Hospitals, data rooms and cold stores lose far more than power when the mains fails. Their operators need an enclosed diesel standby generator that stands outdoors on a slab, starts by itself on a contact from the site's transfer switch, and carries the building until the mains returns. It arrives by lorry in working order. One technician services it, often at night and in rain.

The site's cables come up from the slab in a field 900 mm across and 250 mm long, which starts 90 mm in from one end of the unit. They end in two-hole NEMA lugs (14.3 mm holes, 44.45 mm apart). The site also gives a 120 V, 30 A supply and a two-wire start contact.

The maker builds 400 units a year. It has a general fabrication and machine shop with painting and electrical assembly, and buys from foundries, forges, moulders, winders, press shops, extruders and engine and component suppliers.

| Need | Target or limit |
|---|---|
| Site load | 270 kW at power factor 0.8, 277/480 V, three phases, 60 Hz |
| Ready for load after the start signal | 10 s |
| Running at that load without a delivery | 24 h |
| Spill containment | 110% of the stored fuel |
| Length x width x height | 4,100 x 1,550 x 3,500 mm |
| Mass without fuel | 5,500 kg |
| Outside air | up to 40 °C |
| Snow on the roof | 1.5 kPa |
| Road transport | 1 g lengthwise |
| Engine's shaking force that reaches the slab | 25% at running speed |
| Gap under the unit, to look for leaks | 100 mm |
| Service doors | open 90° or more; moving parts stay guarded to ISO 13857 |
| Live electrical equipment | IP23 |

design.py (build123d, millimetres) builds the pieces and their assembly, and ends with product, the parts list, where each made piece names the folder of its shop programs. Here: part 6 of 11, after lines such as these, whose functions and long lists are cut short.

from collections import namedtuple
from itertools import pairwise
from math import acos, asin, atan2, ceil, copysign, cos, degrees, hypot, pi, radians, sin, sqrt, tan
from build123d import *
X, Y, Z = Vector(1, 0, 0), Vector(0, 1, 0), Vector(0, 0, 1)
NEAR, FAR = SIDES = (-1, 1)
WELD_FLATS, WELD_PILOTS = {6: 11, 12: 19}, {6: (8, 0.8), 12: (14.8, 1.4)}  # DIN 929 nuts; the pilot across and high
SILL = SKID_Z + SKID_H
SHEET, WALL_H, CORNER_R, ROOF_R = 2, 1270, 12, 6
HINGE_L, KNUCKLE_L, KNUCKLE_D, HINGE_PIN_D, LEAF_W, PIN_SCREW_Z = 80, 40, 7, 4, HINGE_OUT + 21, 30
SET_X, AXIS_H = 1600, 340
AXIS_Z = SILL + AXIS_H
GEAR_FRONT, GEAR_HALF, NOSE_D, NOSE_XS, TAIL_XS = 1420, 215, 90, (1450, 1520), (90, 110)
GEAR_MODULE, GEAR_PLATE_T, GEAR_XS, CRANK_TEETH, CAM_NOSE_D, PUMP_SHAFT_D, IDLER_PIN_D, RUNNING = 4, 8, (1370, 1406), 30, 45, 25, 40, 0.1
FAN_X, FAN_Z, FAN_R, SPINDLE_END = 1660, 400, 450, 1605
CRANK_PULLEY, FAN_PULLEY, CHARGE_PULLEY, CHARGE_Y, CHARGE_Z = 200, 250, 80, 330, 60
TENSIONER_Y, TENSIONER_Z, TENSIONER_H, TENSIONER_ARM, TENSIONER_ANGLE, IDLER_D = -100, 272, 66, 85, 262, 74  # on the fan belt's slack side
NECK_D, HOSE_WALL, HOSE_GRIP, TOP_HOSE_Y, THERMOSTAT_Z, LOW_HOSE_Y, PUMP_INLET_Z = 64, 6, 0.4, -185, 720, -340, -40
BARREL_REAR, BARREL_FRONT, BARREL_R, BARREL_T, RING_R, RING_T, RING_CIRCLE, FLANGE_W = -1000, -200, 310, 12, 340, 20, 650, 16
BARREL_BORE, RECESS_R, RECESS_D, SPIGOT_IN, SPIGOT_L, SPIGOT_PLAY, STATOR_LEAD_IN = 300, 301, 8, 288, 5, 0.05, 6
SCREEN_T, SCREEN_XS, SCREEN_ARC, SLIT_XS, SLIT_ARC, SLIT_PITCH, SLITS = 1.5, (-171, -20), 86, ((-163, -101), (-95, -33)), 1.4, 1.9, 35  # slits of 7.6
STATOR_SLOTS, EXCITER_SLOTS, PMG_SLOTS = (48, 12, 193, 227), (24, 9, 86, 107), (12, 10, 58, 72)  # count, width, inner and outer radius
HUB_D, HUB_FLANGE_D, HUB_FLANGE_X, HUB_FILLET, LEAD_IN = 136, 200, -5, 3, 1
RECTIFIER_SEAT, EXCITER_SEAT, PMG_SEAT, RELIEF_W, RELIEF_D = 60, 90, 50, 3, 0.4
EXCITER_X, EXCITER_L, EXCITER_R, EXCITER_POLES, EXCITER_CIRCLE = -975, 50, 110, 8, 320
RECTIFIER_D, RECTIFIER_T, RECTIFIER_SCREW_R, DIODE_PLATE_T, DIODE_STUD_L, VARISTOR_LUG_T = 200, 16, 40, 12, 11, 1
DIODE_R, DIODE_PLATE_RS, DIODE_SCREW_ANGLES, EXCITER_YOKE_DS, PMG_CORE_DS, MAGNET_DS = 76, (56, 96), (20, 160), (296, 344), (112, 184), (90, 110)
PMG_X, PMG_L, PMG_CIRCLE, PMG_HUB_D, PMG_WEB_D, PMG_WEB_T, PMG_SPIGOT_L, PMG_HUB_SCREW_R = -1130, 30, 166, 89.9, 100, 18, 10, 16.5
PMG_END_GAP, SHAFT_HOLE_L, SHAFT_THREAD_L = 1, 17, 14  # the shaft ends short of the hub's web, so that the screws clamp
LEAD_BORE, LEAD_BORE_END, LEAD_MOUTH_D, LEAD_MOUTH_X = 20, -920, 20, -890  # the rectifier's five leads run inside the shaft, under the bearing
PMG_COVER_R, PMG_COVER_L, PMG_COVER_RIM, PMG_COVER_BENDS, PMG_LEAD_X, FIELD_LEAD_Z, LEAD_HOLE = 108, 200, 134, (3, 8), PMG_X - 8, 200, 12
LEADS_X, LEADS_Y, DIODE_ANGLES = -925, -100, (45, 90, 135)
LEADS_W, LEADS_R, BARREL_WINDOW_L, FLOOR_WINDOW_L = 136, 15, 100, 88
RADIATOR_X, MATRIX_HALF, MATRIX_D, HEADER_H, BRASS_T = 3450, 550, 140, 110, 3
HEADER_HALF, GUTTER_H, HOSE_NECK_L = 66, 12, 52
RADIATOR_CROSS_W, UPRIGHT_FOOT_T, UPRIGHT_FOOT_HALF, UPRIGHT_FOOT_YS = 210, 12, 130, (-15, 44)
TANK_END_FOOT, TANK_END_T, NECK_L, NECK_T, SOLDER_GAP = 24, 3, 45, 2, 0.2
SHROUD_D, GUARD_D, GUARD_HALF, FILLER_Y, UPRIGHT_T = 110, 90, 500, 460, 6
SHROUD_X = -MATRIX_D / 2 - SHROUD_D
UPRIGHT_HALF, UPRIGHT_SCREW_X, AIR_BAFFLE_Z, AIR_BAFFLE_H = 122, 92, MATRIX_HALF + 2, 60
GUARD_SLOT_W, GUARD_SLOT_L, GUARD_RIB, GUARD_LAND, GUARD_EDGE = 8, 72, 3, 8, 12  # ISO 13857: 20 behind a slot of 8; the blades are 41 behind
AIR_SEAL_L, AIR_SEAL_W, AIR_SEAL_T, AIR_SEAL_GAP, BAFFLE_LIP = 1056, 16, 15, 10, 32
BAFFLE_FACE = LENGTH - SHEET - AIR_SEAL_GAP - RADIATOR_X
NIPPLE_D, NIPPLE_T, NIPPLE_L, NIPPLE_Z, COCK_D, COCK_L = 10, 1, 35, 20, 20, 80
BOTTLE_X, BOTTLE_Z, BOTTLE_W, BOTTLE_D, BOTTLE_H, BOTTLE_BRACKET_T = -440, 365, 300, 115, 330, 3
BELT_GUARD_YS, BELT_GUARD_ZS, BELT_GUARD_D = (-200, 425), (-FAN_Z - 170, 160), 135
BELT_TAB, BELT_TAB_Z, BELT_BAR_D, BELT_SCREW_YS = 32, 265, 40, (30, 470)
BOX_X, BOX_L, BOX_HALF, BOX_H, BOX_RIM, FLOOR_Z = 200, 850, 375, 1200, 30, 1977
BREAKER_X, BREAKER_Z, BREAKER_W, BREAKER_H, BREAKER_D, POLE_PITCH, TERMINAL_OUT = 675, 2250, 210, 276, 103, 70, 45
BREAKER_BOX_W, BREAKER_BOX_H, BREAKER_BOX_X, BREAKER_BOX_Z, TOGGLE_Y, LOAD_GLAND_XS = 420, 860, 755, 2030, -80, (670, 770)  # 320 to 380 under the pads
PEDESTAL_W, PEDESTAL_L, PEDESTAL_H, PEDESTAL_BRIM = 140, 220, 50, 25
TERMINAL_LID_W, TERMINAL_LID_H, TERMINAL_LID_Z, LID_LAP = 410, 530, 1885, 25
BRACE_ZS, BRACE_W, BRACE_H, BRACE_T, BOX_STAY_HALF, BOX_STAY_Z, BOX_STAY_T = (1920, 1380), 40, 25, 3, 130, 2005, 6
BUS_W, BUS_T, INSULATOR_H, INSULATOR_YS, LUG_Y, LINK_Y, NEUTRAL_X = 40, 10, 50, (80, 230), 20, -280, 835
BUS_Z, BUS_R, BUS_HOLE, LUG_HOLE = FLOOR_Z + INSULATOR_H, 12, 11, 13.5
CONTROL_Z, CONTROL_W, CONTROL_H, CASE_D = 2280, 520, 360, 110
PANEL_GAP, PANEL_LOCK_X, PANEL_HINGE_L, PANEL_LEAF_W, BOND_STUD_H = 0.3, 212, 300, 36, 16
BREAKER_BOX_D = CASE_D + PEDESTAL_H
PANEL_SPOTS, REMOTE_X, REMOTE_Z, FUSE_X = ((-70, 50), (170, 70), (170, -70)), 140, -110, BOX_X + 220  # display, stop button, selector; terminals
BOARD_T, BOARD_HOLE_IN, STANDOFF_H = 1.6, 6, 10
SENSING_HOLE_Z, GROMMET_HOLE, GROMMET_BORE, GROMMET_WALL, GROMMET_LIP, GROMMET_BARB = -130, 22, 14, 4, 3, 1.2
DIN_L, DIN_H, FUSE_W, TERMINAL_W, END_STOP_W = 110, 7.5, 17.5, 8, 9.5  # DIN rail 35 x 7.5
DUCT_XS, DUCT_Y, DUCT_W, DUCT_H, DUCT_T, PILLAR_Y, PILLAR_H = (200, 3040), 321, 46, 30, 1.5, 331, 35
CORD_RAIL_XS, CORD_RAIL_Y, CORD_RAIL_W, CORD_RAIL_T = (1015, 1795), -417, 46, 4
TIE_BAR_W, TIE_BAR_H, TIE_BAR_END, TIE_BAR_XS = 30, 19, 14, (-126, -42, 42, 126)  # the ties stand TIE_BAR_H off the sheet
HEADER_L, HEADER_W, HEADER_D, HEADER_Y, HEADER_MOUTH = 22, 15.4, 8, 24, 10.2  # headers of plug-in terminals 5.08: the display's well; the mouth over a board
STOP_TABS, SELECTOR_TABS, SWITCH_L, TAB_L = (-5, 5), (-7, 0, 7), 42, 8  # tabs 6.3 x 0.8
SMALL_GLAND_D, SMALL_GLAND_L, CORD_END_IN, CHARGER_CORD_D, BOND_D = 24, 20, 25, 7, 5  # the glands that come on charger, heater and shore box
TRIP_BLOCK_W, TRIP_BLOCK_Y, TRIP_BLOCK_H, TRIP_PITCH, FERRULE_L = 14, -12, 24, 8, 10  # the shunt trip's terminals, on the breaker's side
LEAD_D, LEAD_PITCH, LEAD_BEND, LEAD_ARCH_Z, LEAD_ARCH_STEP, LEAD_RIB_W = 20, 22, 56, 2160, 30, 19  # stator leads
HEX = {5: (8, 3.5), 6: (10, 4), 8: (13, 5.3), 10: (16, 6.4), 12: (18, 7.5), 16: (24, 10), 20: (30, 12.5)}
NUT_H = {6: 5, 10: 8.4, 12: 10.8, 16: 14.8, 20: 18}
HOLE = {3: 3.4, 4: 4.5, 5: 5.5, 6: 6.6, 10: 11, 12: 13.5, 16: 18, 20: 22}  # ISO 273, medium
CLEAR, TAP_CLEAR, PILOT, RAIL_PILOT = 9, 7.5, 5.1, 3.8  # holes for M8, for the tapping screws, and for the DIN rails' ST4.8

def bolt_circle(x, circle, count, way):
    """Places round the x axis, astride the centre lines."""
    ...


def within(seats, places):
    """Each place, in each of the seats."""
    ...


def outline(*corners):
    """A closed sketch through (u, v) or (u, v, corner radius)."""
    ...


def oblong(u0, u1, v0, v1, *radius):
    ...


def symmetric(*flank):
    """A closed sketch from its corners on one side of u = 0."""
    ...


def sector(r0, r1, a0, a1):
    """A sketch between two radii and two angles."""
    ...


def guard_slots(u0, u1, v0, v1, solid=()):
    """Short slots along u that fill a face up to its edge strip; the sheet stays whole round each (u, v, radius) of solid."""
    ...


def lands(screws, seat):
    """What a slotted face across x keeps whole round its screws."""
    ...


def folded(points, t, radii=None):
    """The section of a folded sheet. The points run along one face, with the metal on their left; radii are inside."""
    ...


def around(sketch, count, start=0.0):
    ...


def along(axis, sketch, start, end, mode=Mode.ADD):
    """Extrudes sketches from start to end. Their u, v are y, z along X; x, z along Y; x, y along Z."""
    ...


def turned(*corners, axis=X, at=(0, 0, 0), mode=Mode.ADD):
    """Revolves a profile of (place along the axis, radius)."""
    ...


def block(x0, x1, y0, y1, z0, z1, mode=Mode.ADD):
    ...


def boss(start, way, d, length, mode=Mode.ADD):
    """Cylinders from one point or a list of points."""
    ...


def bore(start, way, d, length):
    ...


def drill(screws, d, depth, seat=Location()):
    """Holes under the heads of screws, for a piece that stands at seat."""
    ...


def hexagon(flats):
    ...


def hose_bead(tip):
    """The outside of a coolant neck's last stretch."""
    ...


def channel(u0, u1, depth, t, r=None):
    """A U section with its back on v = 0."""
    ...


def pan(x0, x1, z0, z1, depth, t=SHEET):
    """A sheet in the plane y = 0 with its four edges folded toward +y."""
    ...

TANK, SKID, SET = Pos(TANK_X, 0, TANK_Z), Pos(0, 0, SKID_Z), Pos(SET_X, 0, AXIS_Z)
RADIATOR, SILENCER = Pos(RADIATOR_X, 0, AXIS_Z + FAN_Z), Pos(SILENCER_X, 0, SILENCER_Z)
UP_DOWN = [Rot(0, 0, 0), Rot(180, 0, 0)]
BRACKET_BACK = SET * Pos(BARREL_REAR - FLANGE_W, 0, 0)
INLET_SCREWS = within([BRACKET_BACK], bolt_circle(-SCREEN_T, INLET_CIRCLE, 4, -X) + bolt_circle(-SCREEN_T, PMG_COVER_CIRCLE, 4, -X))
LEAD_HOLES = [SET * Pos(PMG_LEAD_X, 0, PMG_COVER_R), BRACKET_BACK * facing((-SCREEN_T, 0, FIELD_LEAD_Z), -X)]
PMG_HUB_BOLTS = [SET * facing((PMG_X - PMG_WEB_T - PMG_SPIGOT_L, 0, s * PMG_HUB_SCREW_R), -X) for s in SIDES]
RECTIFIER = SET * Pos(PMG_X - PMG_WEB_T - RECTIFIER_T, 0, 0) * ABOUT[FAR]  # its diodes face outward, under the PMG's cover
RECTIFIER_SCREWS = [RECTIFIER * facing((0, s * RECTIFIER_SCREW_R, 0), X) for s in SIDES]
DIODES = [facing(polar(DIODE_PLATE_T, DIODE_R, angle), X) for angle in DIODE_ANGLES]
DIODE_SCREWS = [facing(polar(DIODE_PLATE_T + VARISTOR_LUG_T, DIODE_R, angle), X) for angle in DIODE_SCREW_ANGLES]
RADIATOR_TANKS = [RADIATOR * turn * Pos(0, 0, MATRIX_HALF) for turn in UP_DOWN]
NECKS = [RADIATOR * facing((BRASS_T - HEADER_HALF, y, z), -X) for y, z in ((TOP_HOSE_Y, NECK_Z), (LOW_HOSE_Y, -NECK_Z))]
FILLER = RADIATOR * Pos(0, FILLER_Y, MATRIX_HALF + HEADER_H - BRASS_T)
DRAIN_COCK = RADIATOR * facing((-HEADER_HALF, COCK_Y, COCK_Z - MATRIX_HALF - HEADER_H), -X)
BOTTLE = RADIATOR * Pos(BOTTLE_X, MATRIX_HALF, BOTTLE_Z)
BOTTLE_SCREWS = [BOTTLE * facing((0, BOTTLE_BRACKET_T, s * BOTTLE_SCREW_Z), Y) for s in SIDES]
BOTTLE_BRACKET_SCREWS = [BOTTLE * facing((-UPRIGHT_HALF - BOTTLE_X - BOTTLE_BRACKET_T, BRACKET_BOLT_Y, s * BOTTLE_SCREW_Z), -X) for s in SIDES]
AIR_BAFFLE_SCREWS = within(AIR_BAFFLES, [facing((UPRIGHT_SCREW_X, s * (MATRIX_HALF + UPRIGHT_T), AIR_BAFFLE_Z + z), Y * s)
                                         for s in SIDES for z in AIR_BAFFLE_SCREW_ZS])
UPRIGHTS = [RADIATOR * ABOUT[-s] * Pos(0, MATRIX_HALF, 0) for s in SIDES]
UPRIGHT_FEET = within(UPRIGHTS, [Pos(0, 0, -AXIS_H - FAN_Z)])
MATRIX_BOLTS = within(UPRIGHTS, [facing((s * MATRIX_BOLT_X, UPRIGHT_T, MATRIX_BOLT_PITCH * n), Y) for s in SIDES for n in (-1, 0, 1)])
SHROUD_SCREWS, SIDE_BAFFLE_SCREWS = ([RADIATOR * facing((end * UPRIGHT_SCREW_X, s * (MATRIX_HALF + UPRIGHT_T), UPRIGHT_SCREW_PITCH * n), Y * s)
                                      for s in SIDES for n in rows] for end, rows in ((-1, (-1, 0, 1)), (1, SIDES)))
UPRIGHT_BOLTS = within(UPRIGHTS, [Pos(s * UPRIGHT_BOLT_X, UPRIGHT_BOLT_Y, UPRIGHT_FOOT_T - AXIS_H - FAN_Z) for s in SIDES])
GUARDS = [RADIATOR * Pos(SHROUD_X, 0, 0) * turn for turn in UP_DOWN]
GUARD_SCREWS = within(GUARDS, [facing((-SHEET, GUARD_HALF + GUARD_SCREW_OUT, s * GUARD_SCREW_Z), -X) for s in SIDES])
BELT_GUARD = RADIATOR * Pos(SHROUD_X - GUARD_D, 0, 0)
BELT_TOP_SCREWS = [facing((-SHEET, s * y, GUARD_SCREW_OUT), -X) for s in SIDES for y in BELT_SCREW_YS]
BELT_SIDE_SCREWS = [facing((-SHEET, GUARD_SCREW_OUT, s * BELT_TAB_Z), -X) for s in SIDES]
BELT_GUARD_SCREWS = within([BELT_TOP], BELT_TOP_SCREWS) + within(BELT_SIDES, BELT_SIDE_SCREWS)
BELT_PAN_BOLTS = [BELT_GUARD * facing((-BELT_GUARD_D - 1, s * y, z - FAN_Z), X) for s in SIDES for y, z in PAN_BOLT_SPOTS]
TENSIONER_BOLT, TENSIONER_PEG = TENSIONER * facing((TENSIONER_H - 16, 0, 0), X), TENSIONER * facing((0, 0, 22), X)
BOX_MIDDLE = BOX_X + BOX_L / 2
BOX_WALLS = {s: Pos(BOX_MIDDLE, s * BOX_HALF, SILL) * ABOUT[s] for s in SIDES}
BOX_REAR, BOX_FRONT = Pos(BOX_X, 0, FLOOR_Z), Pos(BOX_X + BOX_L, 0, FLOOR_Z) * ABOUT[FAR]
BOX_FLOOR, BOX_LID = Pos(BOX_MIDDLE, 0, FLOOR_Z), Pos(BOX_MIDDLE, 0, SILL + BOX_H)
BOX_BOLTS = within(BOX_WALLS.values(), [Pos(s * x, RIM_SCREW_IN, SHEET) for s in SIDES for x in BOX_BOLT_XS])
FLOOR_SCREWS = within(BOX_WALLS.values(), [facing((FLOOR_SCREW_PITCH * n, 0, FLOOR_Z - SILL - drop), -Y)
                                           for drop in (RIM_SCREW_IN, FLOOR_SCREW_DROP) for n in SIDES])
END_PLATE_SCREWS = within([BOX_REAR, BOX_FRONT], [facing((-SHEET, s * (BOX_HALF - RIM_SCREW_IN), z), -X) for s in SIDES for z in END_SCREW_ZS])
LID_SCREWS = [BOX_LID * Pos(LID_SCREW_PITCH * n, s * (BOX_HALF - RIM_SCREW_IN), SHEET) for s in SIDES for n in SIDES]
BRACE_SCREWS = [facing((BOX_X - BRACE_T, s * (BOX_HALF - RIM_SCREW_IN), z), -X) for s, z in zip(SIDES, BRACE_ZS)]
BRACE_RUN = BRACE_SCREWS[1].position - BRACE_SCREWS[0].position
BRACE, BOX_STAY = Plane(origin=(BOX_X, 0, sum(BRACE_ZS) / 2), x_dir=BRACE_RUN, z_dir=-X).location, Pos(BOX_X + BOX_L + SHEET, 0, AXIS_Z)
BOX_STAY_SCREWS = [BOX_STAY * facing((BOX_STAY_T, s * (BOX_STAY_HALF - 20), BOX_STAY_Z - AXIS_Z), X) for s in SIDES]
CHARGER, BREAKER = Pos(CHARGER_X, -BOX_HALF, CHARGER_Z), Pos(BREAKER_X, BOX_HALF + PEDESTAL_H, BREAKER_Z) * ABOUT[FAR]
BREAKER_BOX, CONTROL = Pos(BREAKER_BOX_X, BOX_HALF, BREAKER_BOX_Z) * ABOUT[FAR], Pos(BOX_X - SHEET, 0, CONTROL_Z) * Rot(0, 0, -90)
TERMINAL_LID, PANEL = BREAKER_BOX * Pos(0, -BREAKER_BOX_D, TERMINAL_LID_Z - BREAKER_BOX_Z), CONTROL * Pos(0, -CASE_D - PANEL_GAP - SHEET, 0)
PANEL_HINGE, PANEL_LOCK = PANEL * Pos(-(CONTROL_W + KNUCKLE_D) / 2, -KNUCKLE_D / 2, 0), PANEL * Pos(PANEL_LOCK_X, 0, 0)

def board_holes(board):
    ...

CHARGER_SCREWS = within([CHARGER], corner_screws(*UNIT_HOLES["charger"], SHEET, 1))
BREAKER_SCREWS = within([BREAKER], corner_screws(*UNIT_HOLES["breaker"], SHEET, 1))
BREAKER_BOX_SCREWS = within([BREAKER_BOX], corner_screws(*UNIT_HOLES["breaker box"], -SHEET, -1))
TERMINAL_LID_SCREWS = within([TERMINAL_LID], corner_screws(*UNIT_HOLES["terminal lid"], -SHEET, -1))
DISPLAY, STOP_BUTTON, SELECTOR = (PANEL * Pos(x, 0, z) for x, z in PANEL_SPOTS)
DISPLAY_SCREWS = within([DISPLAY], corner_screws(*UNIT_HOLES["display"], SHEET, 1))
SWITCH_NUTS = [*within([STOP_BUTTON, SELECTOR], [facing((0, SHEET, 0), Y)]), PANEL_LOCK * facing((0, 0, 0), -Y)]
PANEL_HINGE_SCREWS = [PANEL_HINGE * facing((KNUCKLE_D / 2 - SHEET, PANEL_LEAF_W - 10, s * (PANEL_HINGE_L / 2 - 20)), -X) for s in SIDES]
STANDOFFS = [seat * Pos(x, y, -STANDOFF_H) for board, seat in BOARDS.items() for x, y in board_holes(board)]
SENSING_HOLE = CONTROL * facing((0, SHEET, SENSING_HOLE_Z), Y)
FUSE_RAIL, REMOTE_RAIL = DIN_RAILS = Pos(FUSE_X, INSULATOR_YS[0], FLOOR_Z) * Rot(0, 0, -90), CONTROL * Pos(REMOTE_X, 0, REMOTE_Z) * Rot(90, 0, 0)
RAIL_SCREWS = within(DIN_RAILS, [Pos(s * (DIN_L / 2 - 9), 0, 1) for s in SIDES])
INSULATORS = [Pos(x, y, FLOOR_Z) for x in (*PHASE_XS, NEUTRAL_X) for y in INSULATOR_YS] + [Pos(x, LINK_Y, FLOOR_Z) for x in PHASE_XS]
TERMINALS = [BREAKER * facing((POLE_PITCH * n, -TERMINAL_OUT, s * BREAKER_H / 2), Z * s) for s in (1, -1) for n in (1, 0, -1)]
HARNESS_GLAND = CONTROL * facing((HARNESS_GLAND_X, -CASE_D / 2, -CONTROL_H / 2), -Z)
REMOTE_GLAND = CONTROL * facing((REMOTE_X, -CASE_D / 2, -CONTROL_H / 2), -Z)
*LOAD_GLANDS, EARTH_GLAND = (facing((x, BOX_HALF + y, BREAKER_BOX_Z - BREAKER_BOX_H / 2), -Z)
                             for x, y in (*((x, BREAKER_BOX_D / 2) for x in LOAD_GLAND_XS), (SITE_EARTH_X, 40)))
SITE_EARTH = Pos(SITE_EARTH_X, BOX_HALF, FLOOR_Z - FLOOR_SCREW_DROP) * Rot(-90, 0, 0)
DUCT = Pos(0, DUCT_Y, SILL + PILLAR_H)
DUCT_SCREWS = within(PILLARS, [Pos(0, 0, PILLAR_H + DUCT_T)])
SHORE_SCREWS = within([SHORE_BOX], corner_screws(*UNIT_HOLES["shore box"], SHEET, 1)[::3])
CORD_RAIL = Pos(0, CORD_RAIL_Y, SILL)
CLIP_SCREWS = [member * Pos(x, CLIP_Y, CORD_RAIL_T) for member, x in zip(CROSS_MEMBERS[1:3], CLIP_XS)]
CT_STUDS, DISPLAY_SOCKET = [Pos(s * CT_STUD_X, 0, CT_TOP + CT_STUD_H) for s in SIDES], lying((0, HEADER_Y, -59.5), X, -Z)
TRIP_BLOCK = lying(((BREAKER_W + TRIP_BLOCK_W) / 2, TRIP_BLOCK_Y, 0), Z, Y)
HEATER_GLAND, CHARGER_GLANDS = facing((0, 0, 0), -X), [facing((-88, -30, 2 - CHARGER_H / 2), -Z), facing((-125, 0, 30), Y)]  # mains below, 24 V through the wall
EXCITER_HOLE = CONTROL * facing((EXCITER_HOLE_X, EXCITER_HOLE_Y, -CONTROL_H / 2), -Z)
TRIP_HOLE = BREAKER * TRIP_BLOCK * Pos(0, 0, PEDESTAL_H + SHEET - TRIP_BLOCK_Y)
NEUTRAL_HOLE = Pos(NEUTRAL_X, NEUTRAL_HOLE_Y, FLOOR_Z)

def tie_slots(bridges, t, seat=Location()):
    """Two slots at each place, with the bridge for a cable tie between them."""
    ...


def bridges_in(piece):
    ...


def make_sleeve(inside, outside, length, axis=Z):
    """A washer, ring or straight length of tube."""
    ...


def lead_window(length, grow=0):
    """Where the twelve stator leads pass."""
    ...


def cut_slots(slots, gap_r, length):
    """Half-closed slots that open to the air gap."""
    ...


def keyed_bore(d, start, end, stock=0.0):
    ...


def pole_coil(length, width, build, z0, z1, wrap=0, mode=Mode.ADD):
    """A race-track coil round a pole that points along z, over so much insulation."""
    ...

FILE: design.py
def make_exciter_rotor_core(stock=0.0):
    with BuildPart() as core:
        boss((0, 0, 0), X, 2 * EXCITER_R, EXCITER_L)
        cut_slots(EXCITER_SLOTS, EXCITER_R, EXCITER_L)
        keyed_bore(EXCITER_SEAT, 0, EXCITER_L, stock)
    return core.part


def make_exciter_stator_core():
    pole = outline((100, -30), (118, -30), (118, -18), (155, -18), (155, 18), (118, 18), (118, 30), (100, 30))
    with BuildPart() as core:
        add(make_sleeve(*EXCITER_YOKE_DS, EXCITER_L, X))
        along(X, around(pole, EXCITER_POLES), 0, EXCITER_L)
        bore((0, 0, 0), X, 2 * EXCITER_R + 2, EXCITER_L)
        drill(bolt_circle(EXCITER_L, EXCITER_CIRCLE, 4, X), 8.5, EXCITER_L)
    return core.part


def make_exciter_coil():
    with BuildPart() as coil:
        pole_coil(EXCITER_L, 36, 16, 118, 142)  # it lies on the core's epoxy coat, which is left out
    return coil.part


def make_rectifier_disc():
    with BuildPart() as disc:
        add(make_sleeve(RECTIFIER_SEAT, RECTIFIER_D, RECTIFIER_T, -X))
        drill(RECTIFIER_SCREWS, HOLE[6], RECTIFIER_T, RECTIFIER)
        drill(within(UP_DOWN, DIODE_SCREWS), 6, VARISTOR_LUG_T + DIODE_PLATE_T + RECTIFIER_T)
    return disc.part


def make_varistor():
    """It bridges the two diode plates, and so the main field."""
    _, y, z = DIODE_SCREWS[0].position
    with BuildPart() as varistor:
        along(X, [oblong(y - 6, y + 6, s * 8, s * (z + 6), 3) for s in SIDES], 0, VARISTOR_LUG_T)
        boss((VARISTOR_LUG_T, y, 0), X, 32, 7)
        bore([(0, y, s * z) for s in SIDES], X, HOLE[6], VARISTOR_LUG_T)
    return varistor.part


def make_diode_plate():
    with BuildPart() as plate:
        along(X, sector(*DIODE_PLATE_RS, 8, 172), 0, DIODE_PLATE_T)
        drill(DIODES, 8, DIODE_PLATE_T)
        drill(DIODE_SCREWS, HOLE[6], VARISTOR_LUG_T + DIODE_PLATE_T)
    return plate.part


def make_diode():
    with BuildPart() as diode:
        along(Z, hexagon(17), 0, 5)
        turned((-DIODE_STUD_L, 0), (-DIODE_STUD_L, 4), (5, 4), (5, 7), (12, 7), (12, 2), (26, 2), (26, 0), axis=Z)
    return diode.part


def make_pmg_core():
    with BuildPart() as core:
        add(make_sleeve(*PMG_CORE_DS, PMG_L, X))
        cut_slots(PMG_SLOTS, PMG_CORE_DS[0] / 2, PMG_L)
        drill(bolt_circle(PMG_L, PMG_CIRCLE, 4, X), 6.4, PMG_L)
    return core.part


def make_pmg_hub():
    """A cup on the shaft's end; the magnet stops against its web, and a spigot centres the rectifier."""
    r, seat, web, spigot_r, end = PMG_HUB_D / 2, PMG_SEAT / 2, PMG_WEB_D / 2, RECTIFIER_SEAT / 2 - SPIGOT_PLAY, -PMG_WEB_T - PMG_SPIGOT_L
    with BuildPart() as hub:
        turned((end, LEAD_BORE / 2), (end, spigot_r - LEAD_IN), (end + LEAD_IN, spigot_r), (-PMG_WEB_T, spigot_r), (-PMG_WEB_T, web - LEAD_IN),
               (LEAD_IN - PMG_WEB_T, web), (0, web), (0, r), (PMG_L - LEAD_IN, r), (PMG_L, r - LEAD_IN), (PMG_L, seat + LEAD_IN), (PMG_L - LEAD_IN, seat),
               (0, seat), (0, LEAD_BORE / 2))
        drill(PMG_HUB_BOLTS, HOLE[6], -end, SET * Pos(PMG_X, 0, 0))
        drill(RECTIFIER_SCREWS, 6, RECTIFIER_T + SHAFT_HOLE_L, SET * Pos(PMG_X, 0, 0))
    return hub.part


def make_pmg_cover():
    skin = [(-SCREEN_T, PMG_COVER_RIM), (-SCREEN_T, PMG_COVER_R), (-PMG_COVER_L, PMG_COVER_R), (-PMG_COVER_L, 0)]
    with BuildPart() as cover:
        revolve(folded(skin, SCREEN_T, list(PMG_COVER_BENDS)), Axis.X)
        drill(INLET_SCREWS[4:], HOLE[6], SCREEN_T, BRACKET_BACK)
        drill(LEAD_HOLES[:1], LEAD_HOLE, 2 * SCREEN_T, BRACKET_BACK)
    return cover.part


# ---------------------------------------------------------------- radiator and guards

def make_radiator_core():
    """Rows of flat tubes between header and side plates; the fins between them are left out"""
    half = MATRIX_D / 2
    with BuildPart() as core:
        block(-half, half, -MATRIX_HALF, MATRIX_HALF, -MATRIX_HALF, MATRIX_HALF)
        along(X, [oblong(y - 7, y + 7, 10 - MATRIX_HALF, MATRIX_HALF - 10) for y in range(-520, 521, 20)], -half, half, Mode.SUBTRACT)
        along(Z, [oblong(10 - half, half - 10, y - 2, y + 2) for y in range(-510, 511, 20)], -MATRIX_HALF, MATRIX_HALF, Mode.SUBTRACT)
        for x0, x1, reach in ((HEADER_HALF + SOLDER_GAP, half, MATRIX_HALF), (half - 10, HEADER_HALF - BRASS_T - SOLDER_GAP, 520)):  # gutters for the tanks' rims
            along(Y, [oblong(a * x0, a * x1, b * MATRIX_HALF, b * (MATRIX_HALF + GUTTER_H)) for a in SIDES for b in SIDES], -reach, reach)
        drill(MATRIX_BOLTS, 8, 20, RADIATOR)
    return core.part


def make_radiator_tank(number):
    half = HEADER_HALF
    with BuildPart() as tank:
        along(Y, folded([(half, 0), (half, HEADER_H), (-half, HEADER_H), (-half, 0)], BRASS_T, 6), 2 - MATRIX_HALF, MATRIX_HALF - 2)
        drill(within([*NECKS, FILLER], [Pos(0, 0, BRASS_T)]), NECK_D + 2 * SOLDER_GAP, BRASS_T, RADIATOR_TANKS[number])
        drill([DRAIN_COCK], COCK_D + 2 * SOLDER_GAP, BRASS_T, RADIATOR_TANKS[number])
    return tank.part


def make_radiator_tank_end():
    half, top, t = HEADER_HALF - BRASS_T, HEADER_H - BRASS_T, TANK_END_T
    with BuildPart() as end:
        along(Y, outline((half, 2 * t), (half, top, 6), (-half, top, 6), (-half, 2 * t)), 0, t)
        along(X, folded([(0, 20), (0, 0), (TANK_END_FOOT, 0)], t), -half, half)
    return end.part


def make_radiator_cap():
    with BuildPart() as cap:
        turned((-12, NECK_D / 2), (-12, 36), (5, 36, 3), (5, 0), (0, 0), (0, NECK_D / 2), axis=Z)
        along(Z, oblong(-48, 48, -10, 10, 8), 1, 5)
    return cap.part


def make_radiator_neck():
    inside = NECK_D / 2 - NECK_T
    with BuildPart() as neck:
        turned((0, inside), (0, NECK_D / 2), *hose_bead(HOSE_NECK_L), (HOSE_NECK_L, inside), axis=Z)
    return neck.part


def make_filler_neck():
    with BuildPart() as neck:
        add(make_sleeve(NECK_D - 2 * NECK_T, NECK_D, NECK_L))
        bore((0, 0, NIPPLE_Z), Y, NIPPLE_D + SOLDER_GAP, NECK_D)
    return neck.part


def make_drain_cock():
    with BuildPart() as cock:
        turned((-4, 0), (-4, COCK_D / 2), (0, COCK_D / 2), (0, 16), (4, 16), (4, 13), (50, 13), (50, 7), (COCK_L, 7), (COCK_L, 0), axis=Z)
        boss((0, 0, 30), Y, 10, 24)
        along(Y, oblong(-24, 24, 24, 36, 5), 22, 28)
        bore((0, 0, -4), Z, 10, 26)  # shut
        bore((0, 0, 38), Z, 10, COCK_L)
    return cock.part


def make_recovery_bottle():
    """With its vented cap and dip tube."""
    x, z, middle = BOTTLE_W / 2, BOTTLE_H / 2, Vector(0, -BOTTLE_D / 2)
    with BuildPart() as bottle:
        for wall, mode in ((0, Mode.ADD), (3, Mode.SUBTRACT)):
            along(Y, oblong(wall - x, x - wall, wall - z, z - wall, 25 - wall), wall - BOTTLE_D, -wall, mode)
        turned((15 - z, 0), (15 - z, 5), (z, 5), (z, 26), (z + 12, 26), (z + 12, 32), (z + 34, 32), (z + 34, 5), (z + 60, 5), (z + 60, 0), axis=Z, at=middle)
        bore(middle + Z * (15 - z), Z, 7, BOTTLE_H + 45)
        bore(middle + Vector(18, 0, z - 3), Z, 3, 37)
        boss([(BOTTLE.inverse() * screw).position - Y * BOTTLE_BRACKET_T for screw in BOTTLE_SCREWS], -Y, 18, 15)
        drill(BOTTLE_SCREWS, 6, 15, BOTTLE)
    return bottle.part


def make_bottle_bracket():
    """It lies against the shroud and is bolted to the upright's flange."""
    half, end, bend = BOTTLE_H / 2 - 15, -UPRIGHT_HALF - BOTTLE_X, 2 * BOTTLE_BRACKET_T
    with BuildPart() as bracket:
        along(X, folded([(22, half), (0, half), (0, -half), (22, -half)], BOTTLE_BRACKET_T), -BOTTLE_W / 2, end - 30)
        along(Z, folded([(end - 30, 0), (end, 0), (end, 40)], BOTTLE_BRACKET_T), 2 * bend - half, half - 2 * bend)
        drill(BOTTLE_SCREWS, HOLE[6], BOTTLE_BRACKET_T, BOTTLE)
        drill(BOTTLE_BRACKET_SCREWS, CLEAR, BOTTLE_BRACKET_T, BOTTLE)
    return bracket.part


def make_air_baffle():
    """The baffles duct the core to the grille, so that no hot air turns back into the housing."""
    back = MATRIX_D / 2 + 1
    with BuildPart() as baffle:
        along(Y, Pos(0, AIR_BAFFLE_Z) * folded([(back, 0), (BAFFLE_FACE, 0), (BAFFLE_FACE, BAFFLE_LIP)], SHEET), 2 * SHEET - MATRIX_HALF, MATRIX_HALF - 2 * SHEET)
        along(X, Pos(0, AIR_BAFFLE_Z) * channel(-MATRIX_HALF, MATRIX_HALF, AIR_BAFFLE_H, SHEET), back, BAFFLE_FACE - 2 * SHEET)
        drill(AIR_BAFFLE_SCREWS, PILOT, UPRIGHT_T + SHEET, RADIATOR)
    return baffle.part


def make_side_baffle():
    y = MATRIX_HALF - SHEET
    with BuildPart() as baffle:
        along(Z, folded([(MATRIX_D / 2 + 1, y), (BAFFLE_FACE, y), (BAFFLE_FACE, y + BAFFLE_LIP)], SHEET), -AIR_SEAL_L / 2, AIR_SEAL_L / 2)
        drill(SIDE_BAFFLE_SCREWS, PILOT, UPRIGHT_T + SHEET, RADIATOR)
    return baffle.part


def make_air_seal():
    with BuildPart() as seal:
        block(0, AIR_SEAL_T, -AIR_SEAL_L / 2, AIR_SEAL_L / 2, -AIR_SEAL_W / 2, AIR_SEAL_W / 2)
    return seal.part


def make_radiator_upright():
    t = UPRIGHT_T
    with BuildPart() as upright:
        along(Z, channel(-UPRIGHT_HALF, UPRIGHT_HALF, 40, t), UPRIGHT_FOOT_T - AXIS_H - FAN_Z, MATRIX_HALF + HEADER_H)
        drill(MATRIX_BOLTS, CLEAR, t, UPRIGHTS[1])
        for seat in UPRIGHTS:  # one upright serves both sides
            drill(SHROUD_SCREWS + AIR_BAFFLE_SCREWS, TAP_CLEAR, t, seat)
            drill(BOTTLE_BRACKET_SCREWS, 8, BOTTLE_BRACKET_T + t, seat)
    return upright.part


def make_upright_foot():
    """The upright's whole section is welded to it."""
    with BuildPart() as foot:
        along(Z, oblong(-UPRIGHT_FOOT_HALF, UPRIGHT_FOOT_HALF, *UPRIGHT_FOOT_YS, 4), 0, UPRIGHT_FOOT_T)
        drill(UPRIGHT_BOLTS, HOLE[12], UPRIGHT_FOOT_T, UPRIGHT_FEET[1])
    return foot.part


def make_fan_shroud():
    seat = RADIATOR * Pos(SHROUD_X, 0, 0) * Rot(0, 0, -90)
    with BuildPart() as shroud:
        pan(-MATRIX_HALF, MATRIX_HALF, -MATRIX_HALF, MATRIX_HALF, SHROUD_D)
        bore((0, 0, 0), Y, 2 * FAN_R + 40, SHEET)
        drill(SHROUD_SCREWS + GUARD_SCREWS, PILOT, UPRIGHT_T + SHEET, seat)
    return shroud.part


def make_fan_guard():
    """Air enters by its face and its three sides. The near half slides aside to pass a new belt over the blades."""
    edge, solid = GUARD_HALF - 2 * SHEET, [(0, 0, 75), *(land for seat in GUARDS for land in lands(BELT_GUARD_SCREWS, seat))]
    with BuildPart() as guard:
        along(Z, folded([(-SHEET, GUARD_HALF + 32), (-SHEET, GUARD_HALF), (-GUARD_D, GUARD_HALF), (-GUARD_D, 0.5)], SHEET), -edge, edge)
        along(Y, folded([(0, GUARD_HALF), (-GUARD_D, GUARD_HALF), (-GUARD_D, -GUARD_HALF), (0, -GUARD_HALF)], SHEET), 0.5, edge)
        bore((-GUARD_D, 0, 0), X, 126, SHEET)
        along(X, guard_slots(0, GUARD_HALF, -GUARD_HALF, GUARD_HALF, solid), -GUARD_D, SHEET - GUARD_D, Mode.SUBTRACT)
        along(Y, guard_slots(-GUARD_D, 0, -edge, edge), GUARD_HALF - SHEET, GUARD_HALF, Mode.SUBTRACT)
        along(Z, guard_slots(-GUARD_D, 0, 0, edge), -GUARD_HALF, GUARD_HALF, Mode.SUBTRACT)
        drill(GUARD_SCREWS[:2], TAP_CLEAR, SHEET, GUARDS[0])
        for seat in GUARDS:  # one half serves both sides
            drill(BELT_GUARD_SCREWS, PILOT, 2 * SHEET, seat)
    return guard.part


def make_belt_guard():
    """The top of the belt guard. It runs on as a bar to both rims of the fan guard, whose halves it ties and stiffens."""
    reach = GUARD_HALF - GUARD_EDGE
    with BuildPart() as guard:
        along(Y, folded([(-SHEET, BELT_TAB), (-SHEET, 0), (-BELT_BAR_D, 0)], SHEET), -reach, reach)
        block(-BELT_GUARD_D, -BELT_BAR_D, *BELT_GUARD_YS, -SHEET, 0)
        along(Z, guard_slots(-BELT_GUARD_D, -GUARD_LAND, *BELT_GUARD_YS), -SHEET, 0, Mode.SUBTRACT)
        drill(BELT_TOP_SCREWS, TAP_CLEAR, SHEET)
    return guard.part


def make_belt_guard_side():
    """Two screws free it, and it comes out through the door."""
    half = (BELT_GUARD_ZS[1] - BELT_GUARD_ZS[0]) / 2 - SHEET - 1
    with BuildPart() as guard:
        block(-BELT_GUARD_D, -3 * SHEET, -SHEET, 0, -half, half)
        for s in SIDES:
            along(Z, folded([(-SHEET, BELT_TAB), (-SHEET, 0), (-BELT_BAR_D, 0)], SHEET), s * BELT_TAB_Z - 20, s * BELT_TAB_Z + 20)
        along(Y, guard_slots(-BELT_GUARD_D, -2 * SHEET, -half, half), -SHEET, 0, Mode.SUBTRACT)
        drill(BELT_SIDE_SCREWS, TAP_CLEAR, SHEET)
    return guard.part


def make_belt_pan(side):
    """Half of what closes the belt guard behind and below; it is bolted to the engine and stands clear of the arch."""
    edge, (bottom, top), back = BELT_GUARD_YS[side == FAR] - 4 * side, BELT_GUARD_ZS, -BELT_GUARD_D - 1 - SHEET
    solid = [(0, 0, 84), (0, -FAN_Z, 180), (CHARGE_Y, CHARGE_Z - FAN_Z, 100), (TENSIONER_Y, TENSIONER_Z - FAN_Z, 40), *lands(BELT_PAN_BOLTS, BELT_GUARD)]
    with BuildPart() as half:
        along(Y, folded([(back, top), (back, bottom), (-2 * SHEET, bottom), (-2 * SHEET, -GUARD_HALF - 4)], SHEET), side / 2, edge)
        along(X, guard_slots(*sorted((0, edge)), bottom, top, solid), back, back + SHEET, Mode.SUBTRACT)
        for y, z, d in ((0, 0, 148), (0, -FAN_Z, NOSE_D + 12), (CHARGE_Y, CHARGE_Z - FAN_Z, 160)):
            bore((back, y, z), X, d, SHEET)
        drill(BELT_PAN_BOLTS, CLEAR, SHEET, BELT_GUARD)
        drill([TENSIONER_BOLT], HOLE[10], TENSIONER_H, BELT_GUARD)
        drill([TENSIONER_PEG], HOLE[6], SHEET, BELT_GUARD)
    return half.part

# ---------------------------------------------------------------- electrics

def make_box_wall(side):
    seat = BOX_WALLS[side]
    with BuildPart() as wall:
        pan(-BOX_L / 2, BOX_L / 2, 0, BOX_H, BOX_RIM)
        drill(BOX_BOLTS, CLEAR, SHEET, seat)
        drill(FLOOR_SCREWS, TAP_CLEAR, SHEET, seat)
        drill(BRACE_SCREWS, PILOT, BRACE_T + SHEET, seat)
        drill(END_PLATE_SCREWS + LID_SCREWS + BREAKER_BOX_SCREWS, PILOT, 2 * SHEET, seat)
        drill(CHARGER_SCREWS + SHORE_SCREWS, HOLE[6], SHEET, seat)
        tie_slots(bridges_in("Near box wall") + bridges_in("Far box wall"), SHEET, seat)
        drill([CHARGER * CHARGER_GLANDS[1] * Pos(0, 0, SHEET)], SMALL_GLAND_D + 2, SHEET, seat)
        if side == FAR:  # all three phases pass through one window
            drill([TRIP_HOLE], LEAD_HOLE, SHEET, seat)
            drill([SITE_EARTH], HOLE[10], SHEET, seat)
            drill(within(BREAKER_SCREWS, [Pos(0, 0, PEDESTAL_H)]), 22, SHEET, seat)  # a socket reaches the breaker's screws
            x, z = BOX_MIDDLE - BREAKER_X, BREAKER_Z + BREAKER_H / 2 - SILL
            along(Y, oblong(x - 115, x + 115, z - 20, z + 55, 8), 0, SHEET, Mode.SUBTRACT)
            x, z = BOX_MIDDLE - NEUTRAL_X, BUS_Z - SILL
            along(Y, oblong(x - 38, x + 38, z - 18, z + 28, 8), 0, SHEET, Mode.SUBTRACT)
    return wall.part


def make_floor_grommet():
    """The stator leads rise in a row on each side of its rib."""
    with BuildPart() as grommet:
        for grow, z0, z1 in ((6, -SHEET - GROMMET_LIP, -SHEET), (0, -SHEET, 0), (6, 0, GROMMET_LIP)):
            along(Z, lead_window(FLOOR_WINDOW_L, grow), z0, z1)
        along(Z, lead_window(FLOOR_WINDOW_L, -GROMMET_WALL), -SHEET - GROMMET_LIP, GROMMET_LIP, Mode.SUBTRACT)
        block(-LEAD_RIB_W / 2, LEAD_RIB_W / 2, LEADS_Y - LEADS_W / 2, LEADS_Y + LEADS_W / 2, -SHEET - GROMMET_LIP, GROMMET_LIP)
    return grommet.part


def make_round_grommet(hole, opening, t, eye_round=(), lip_round=()):
    """Its inner lip is a cone, which is pushed through the hole; the small ones for cables have square edges"""
    r, eye, back = hole / 2, opening / 2, -t - GROMMET_LIP
    with BuildPart() as grommet:
        turned((back, eye, *eye_round), (back, r - 0.5), (-t, r + GROMMET_BARB), (-t, r), (0, r), (0, r + GROMMET_LIP), (GROMMET_LIP, r + GROMMET_LIP, *lip_round),
               (GROMMET_LIP, eye, *eye_round), axis=Z)
    return grommet.part


def make_box_floor():
    half = BOX_HALF - SHEET
    with BuildPart() as floor:
        along(X, folded([(half, -85), (half, 0), (-half, 0), (-half, -85)], SHEET), 5 - BOX_L / 2, BOX_L / 2 - 5)
        along(Y, oblong(75 - BOX_L / 2, BOX_L / 2 - 75, -100, -BOX_RIM, 10), -half, half, Mode.SUBTRACT)
        along(Z, Pos(SET_X + LEADS_X - BOX_MIDDLE, 0) * lead_window(FLOOR_WINDOW_L), -SHEET, 0, Mode.SUBTRACT)
        drill(FLOOR_SCREWS, PILOT, 2 * SHEET, BOX_FLOOR)
        drill(INSULATORS, HOLE[10], SHEET, BOX_FLOOR)
        drill(RAIL_SCREWS, RAIL_PILOT, 1 + SHEET, BOX_FLOOR)
        drill([NEUTRAL_HOLE], GROMMET_HOLE, SHEET, BOX_FLOOR)
        tie_slots(bridges_in("Box floor"), SHEET, BOX_FLOOR)
    return floor.part


def make_box_end():
    with BuildPart() as plate:
        along(X, oblong(-BOX_HALF, BOX_HALF, -10, SILL + BOX_H - FLOOR_Z, 3), -SHEET, 0)
        drill(END_PLATE_SCREWS[:6], TAP_CLEAR, SHEET, BOX_REAR)
    return plate.part


def make_box_front():
    with BuildPart() as plate:
        add(make_box_end())
        drill(BOX_STAY_SCREWS, PILOT, BOX_STAY_T + SHEET, BOX_FRONT)
    return plate.part


def make_box_brace():
    """A diagonal between the box's legs at the rear."""
    half, reach = BRACE_W / 2, BRACE_RUN.length / 2 + 15
    with BuildPart() as brace:
        along(X, folded([(-half, 0), (half, 0), (half, BRACE_H)], BRACE_T), -reach, reach)
        drill(BRACE_SCREWS, HOLE[6], BRACE_T, BRACE)
    return brace.part


def make_box_stay():
    """It ties the box's front to the alternator's barrel."""
    top = BOX_STAY_Z - AXIS_Z + 20
    with BuildPart() as stay:
        along(X, symmetric((BOX_STAY_HALF, 250), (BOX_STAY_HALF, top, 15)), 0, BOX_STAY_T)
        bore((0, 0, 0), X, 2 * BARREL_R, BOX_STAY_T)
        drill(BOX_STAY_SCREWS, TAP_CLEAR, BOX_STAY_T, BOX_STAY)
    return stay.part


def make_box_rear():
    with BuildPart() as plate:
        add(make_box_end())
        drill(within(STANDOFFS, [Pos(0, 0, SHEET)]), 4.2, SHEET, BOX_REAR)
        drill([SENSING_HOLE], GROMMET_HOLE, SHEET, BOX_REAR)
        tie_slots(bridges_in("Box rear plate"), SHEET, BOX_REAR)
        drill(RAIL_SCREWS, RAIL_PILOT, 1 + SHEET, BOX_REAR)
    return plate.part


def make_box_lid():
    with BuildPart() as lid:
        along(Z, oblong(-BOX_L / 2 - SHEET, BOX_L / 2 + SHEET, -BOX_HALF, BOX_HALF, 3), 0, SHEET)
        drill(LID_SCREWS, TAP_CLEAR, SHEET, BOX_LID)
    return lid.part


def wall_case(width, height, depth):
    """A box, open toward the wall, with a brim at each side."""
    x, z = width / 2, height / 2
    along(Z, folded([(-x - 28, -SHEET), (-x, -SHEET), (-x, -depth), (x, -depth), (x, -SHEET), (x + 28, -SHEET)], SHEET), 2 * SHEET - z, z - 2 * SHEET)
    along(X, folded([(0, z), (-depth, z), (-depth, -z), (0, -z)], SHEET), 2 * SHEET - x, x - 2 * SHEET)


def make_breaker_pedestal():
    half, brim = PEDESTAL_W / 2, PEDESTAL_W / 2 + PEDESTAL_BRIM
    section = [(-brim, PEDESTAL_H - SHEET), (-half, PEDESTAL_H - SHEET), (-half, 0), (half, 0), (half, PEDESTAL_H - SHEET), (brim, PEDESTAL_H - SHEET)]
    with BuildPart() as pedestal:
        along(Z, folded(section, SHEET), -PEDESTAL_L / 2, PEDESTAL_L / 2)
        drill(BREAKER_SCREWS, HOLE[6], SHEET, BREAKER)
    return pedestal.part


def lid_outline(width, height, inset=0):
    return oblong(inset - width / 2, width / 2 - inset, inset - height / 2, height / 2 - inset, 5)


def make_breaker_box():
    """It stays on the wall with the site's cables in its glands; the pads are reached through its lid."""
    x, _, z = (BREAKER_BOX.inverse() * BREAKER).position
    openings = [Pos(x, z) * oblong(-52, 52, -52, 52, 3), Pos(0, TERMINAL_LID_Z - BREAKER_BOX_Z) * lid_outline(TERMINAL_LID_W, TERMINAL_LID_H, LID_LAP)]
    with BuildPart() as box:
        wall_case(BREAKER_BOX_W, BREAKER_BOX_H, BREAKER_BOX_D)
        along(Y, openings, -BREAKER_BOX_D, SHEET - BREAKER_BOX_D, Mode.SUBTRACT)
        drill(LOAD_GLANDS, 63.4, SHEET, BREAKER_BOX)  # gland holes M63
        drill([EARTH_GLAND], 32.4, SHEET, BREAKER_BOX)  # gland hole M32
        drill(TERMINAL_LID_SCREWS, WELD_PILOTS[6][0], 2 * SHEET, BREAKER_BOX)
        drill(BREAKER_BOX_SCREWS, TAP_CLEAR, SHEET, BREAKER_BOX)
    return box.part


def make_terminal_lid():
    with BuildPart() as lid:
        along(Y, lid_outline(TERMINAL_LID_W, TERMINAL_LID_H), -SHEET, 0)
        drill(TERMINAL_LID_SCREWS, 7, SHEET, TERMINAL_LID)
    return lid.part


def make_control_box():
    """It is spot-welded to the rear plate; boards and terminals are reached through its front."""
    with BuildPart() as box:
        wall_case(CONTROL_W, CONTROL_H, CASE_D)
        along(Y, lid_outline(CONTROL_W, CONTROL_H, LID_LAP), -CASE_D, SHEET - CASE_D, Mode.SUBTRACT)
        drill(PANEL_HINGE_SCREWS, PILOT, 2 * SHEET, CONTROL)
        drill([HARNESS_GLAND], 40.4, SHEET, CONTROL)  # gland hole M40
        drill([REMOTE_GLAND], 20.4, SHEET, CONTROL)  # gland hole M20
        drill([EXCITER_HOLE], LEAD_HOLE, SHEET, CONTROL)
    return box.part


def make_control_panel():
    with BuildPart() as panel:
        along(Y, lid_outline(CONTROL_W, CONTROL_H), 0, SHEET)
        along(Y, Pos(PANEL_SPOTS[0]) * oblong(-80, 80, -60, 60), 0, SHEET, Mode.SUBTRACT)
        drill(SWITCH_NUTS, 22.5, SHEET, PANEL)  # 22 mm holes
        drill(DISPLAY_SCREWS, HOLE[3], SHEET, PANEL)
    return panel.part


def make_tie_bar():
    """A strip with slots for cable ties; it is tacked on by one edge, so that no slot opens the control box."""
    half, free = TIE_BAR_XS[-1] + TIE_BAR_END, TIE_BAR_W - TIE_BAR_H
    with BuildPart() as bar:
        along(Z, symmetric((half, -TIE_BAR_H), (half, free, 6)), -SHEET, 0)
        tie_slots([Pos(x, 0, 0) for x in TIE_BAR_XS], SHEET)
    return bar.part


def make_panel_pin_leaf():
    r, root, end = KNUCKLE_D / 2, PANEL_HINGE_L / 2 - KNUCKLE_L + RUNNING, PANEL_HINGE_L / 2
    with BuildPart() as leaf:
        block(r - SHEET, r, r + 1, PANEL_LEAF_W, -end, end)
        for s in SIDES:
            block(0, r, 0, KNUCKLE_D, s * root, s * end)
            boss((0, 0, s * root), Z * s, KNUCKLE_D, end - root)
        boss((0, 0, -end), Z, HINGE_PIN_D, PANEL_HINGE_L)
        drill(PANEL_HINGE_SCREWS, TAP_CLEAR, SHEET, PANEL_HINGE)
    return leaf.part


def make_panel_door_leaf():
    r, end = KNUCKLE_D / 2, PANEL_HINGE_L / 2 - KNUCKLE_L
    with BuildPart() as leaf:
        block(0, PANEL_LEAF_W, r - SHEET, r, -end, end)
        boss((0, 0, -end), Z, KNUCKLE_D, 2 * end)
        bore((0, 0, -end), Z, HINGE_PIN_D + RUNNING, 2 * end)
    return leaf.part


def make_lock_barrel():
    """It goes in from behind, and takes its ring nut in front."""
    with BuildPart() as barrel:
        turned((-8, 6.05), (-8, 11), (SHEET, 11), (SHEET, 14), (16, 14), (16, 6.05), axis=Y)
    return barrel.part


def make_lock_cam():
    """Its cranked tongue turns behind the box's rim."""
    rim = 2 * SHEET + PANEL_GAP
    with BuildPart() as cam:
        turned((-11, 0), (-11, 10), (-8.1, 10), (-8.1, 6), (17, 6), (17, 0), axis=Y)
        block(-4, 4, -19, -11, -4, 4)  # for the square key
        along(Z, folded([(-9, 16.1), (18, 16.1), (18, rim), (38, rim)], 2.5), -9, 9)
    return cam.part


def make_bond_stud():
    """With its flange nut, on bare metal."""
    with BuildPart() as stud:
        turned((0, 0), (0, 7), (4, 7), (4, 3), (BOND_STUD_H, 3), (BOND_STUD_H, 0), axis=Y)
        along(Y, hexagon(HEX[6][0]), 4, 4 + NUT_H[6])
    return stud.part


def make_board(board):
    _, width, height = board
    with BuildPart() as card:
        along(Z, oblong(-width / 2, width / 2, -height / 2, height / 2), 0, BOARD_T)
        bore([(x, y, 0) for x, y in board_holes(board)], Z, 3.2, BOARD_T)
    return card.part


def make_din_rail():
    flank = [(13.5, 0), (13.5, DIN_H - 1), (17.5, DIN_H - 1), (17.5, DIN_H), (12.5, DIN_H), (12.5, 1)]
    with BuildPart() as rail:
        along(X, symmetric(*flank), -DIN_L / 2, DIN_L / 2)
        drill(RAIL_SCREWS[:2], 5.3, 1, FUSE_RAIL)
    return rail.part


def rail_device(width, *flank):
    """A body on a DIN foot, whose hooks reach 2 behind the rail's lips."""
    along(X, symmetric((17.65, DIN_H), (17.65, DIN_H - 1.2), (15.5, DIN_H - 1.2), (15.5, 3), *flank), -width / 2, width / 2)


def make_fuse_holder():
    with BuildPart() as holder:
        rail_device(FUSE_W, (40, 3), (40, 48, 3), (22.5, 48), (22.5, 66, 2))
        block(-6, 6, 8, 20, 66, 70)  # grip of the fuse's carrier
        for s in SIDES:
            bore((0, s * 40, 25), Y * -s, 6, 10)
            bore((0, s * 32, 48), -Z, 7, 8)
    return holder.part


def make_rail_terminal():
    with BuildPart() as terminal:
        rail_device(TERMINAL_W, (24, 3), (24, 34), (14, 47))
        for s in SIDES:
            bore((0, s * 24, 25), Y * -s, 5, 10)
            bore((0, s * 9, 47), -Z, 5, 10)
    return terminal.part


def make_end_stop():
    with BuildPart() as stop:
        rail_device(END_STOP_W, (23, 3), (23, 22), (12, 35))
        bore((0, 0, 35), -Z, 6, 12)
    return stop.part


def make_earth_terminal():
    with BuildPart() as terminal:
        along(X, outline((-14, 0), (42, 0), (42, 28, 3), (18, 28, 3), (18, 6), (-14, 6)), -13, 13)
        boss((0, 30, 28), Z, 14, 5)
        along(Z, Pos(0, 30) * hexagon(6), 28, 33, Mode.SUBTRACT)
        bore((0, 18, 13), Y, 15, 24)
        bore((0, 0, 0), Z, 10.5, 6)
    return terminal.part


def make_harness_duct():
    with BuildPart() as duct:
        along(X, channel(-DUCT_W / 2, DUCT_W / 2, DUCT_H, DUCT_T, 4), *DUCT_XS)
        drill(DUCT_SCREWS, 7, DUCT_T, DUCT)
        tie_slots(bridges_in("Harness duct"), DUCT_T, DUCT)
    return duct.part


def make_cord_rail():
    """It carries the heater's cord from one cross member to the next."""
    with BuildPart() as rail:
        along(Z, oblong(*CORD_RAIL_XS, -CORD_RAIL_W / 2, CORD_RAIL_W / 2, 6), 0, CORD_RAIL_T)
        drill(CLIP_SCREWS, 7, CORD_RAIL_T, CORD_RAIL)
        tie_slots(bridges_in("Cord rail"), CORD_RAIL_T, CORD_RAIL)
    return rail.part


def make_pillar():
    with BuildPart() as pillar:
        along(Z, hexagon(10), 0, PILLAR_H)
        boss((0, 0, 0), -Z, 6, 10)
        bore((0, 0, PILLAR_H), -Z, 6, 14)
    return pillar.part


def make_display():
    with BuildPart() as display:
        along(Y, oblong(-100, 100, -75, 75, 6), -8, 0)
        block(-79.5, 79.5, 0, 45, -59.5, 59.5)
        block(-75, 75, -8, -7, -20, 58, Mode.SUBTRACT)
        boss([(36 * (n - 1.5), -8, -47) for n in range(4)], -Y, 18, 1.5)
        drill(DISPLAY_SCREWS, 3, 8, DISPLAY)
        extrude(DISPLAY_SOCKET * oblong(-HEADER_L / 2, HEADER_L / 2, -HEADER_W / 2, HEADER_W / 2), amount=HEADER_D, dir=Z, mode=Mode.SUBTRACT)
    return display.part


def make_switch_body(tabs):
    """A 22 mm device: bezel, threaded neck and tabs 6.3 x 0.8."""
    with BuildPart() as body:
        turned((-8, 6.05), (-8, 15), (0, 15), (0, 11), (16, 11), (16, 10), (SWITCH_L, 10), (SWITCH_L, 0), (15, 0), (15, 6.05), axis=Y)
        along(Y, [oblong(x - 0.4, x + 0.4, -3.15, 3.15) for x in tabs], SWITCH_L, SWITCH_L + TAB_L)
    return body.part


def make_stop_button():
    with BuildPart() as button:
        turned((10, 0), (10, 6), (-13, 6), (-13, 20), (-25, 20, 7), (-27, 0), axis=Y)
    return button.part


def make_selector_knob():
    with BuildPart() as knob:
        turned((14.9, 0), (14.9, 6), (-8.1, 6), (-8.1, 14), (-13, 14), (-13, 0), axis=Y)
        along(Y, oblong(-4, 4, -14, 18, 3), -27, -13)
    return knob.part


def make_breaker_case():
    with BuildPart() as case:
        along(Y, oblong(-BREAKER_W / 2, BREAKER_W / 2, -BREAKER_H / 2, BREAKER_H / 2, 4), -BREAKER_D, 0)
        along(Y, oblong(-50, 50, -50, 50, 3), -CASE_D - 3, -BREAKER_D)
        block(-12.1, 12.1, -CASE_D - 3, -62, -22, 22, Mode.SUBTRACT)
        bore((-20, TOGGLE_Y, 0), X, 8.1, 40)
        drill(BREAKER_SCREWS, 6, 16, BREAKER)
        drill(TERMINALS, 10, 20, BREAKER)
        block(BREAKER_W / 2, BREAKER_W / 2 + TRIP_BLOCK_W, TRIP_BLOCK_Y - TRIP_BLOCK_H, TRIP_BLOCK_Y, -TRIP_BLOCK_H / 2, TRIP_BLOCK_H / 2)
        drill([TRIP_BLOCK * Pos(s * TRIP_PITCH / 2, 0, 0) for s in SIDES], 4, FERRULE_L)
    return case.part


def make_breaker_toggle():
    with BuildPart() as toggle:
        along(X, oblong(-62, 10, -7, 7, 5), -12, 12)
        boss((-19.9, 0, 0), X, 8, 39.8)
    return toggle.part
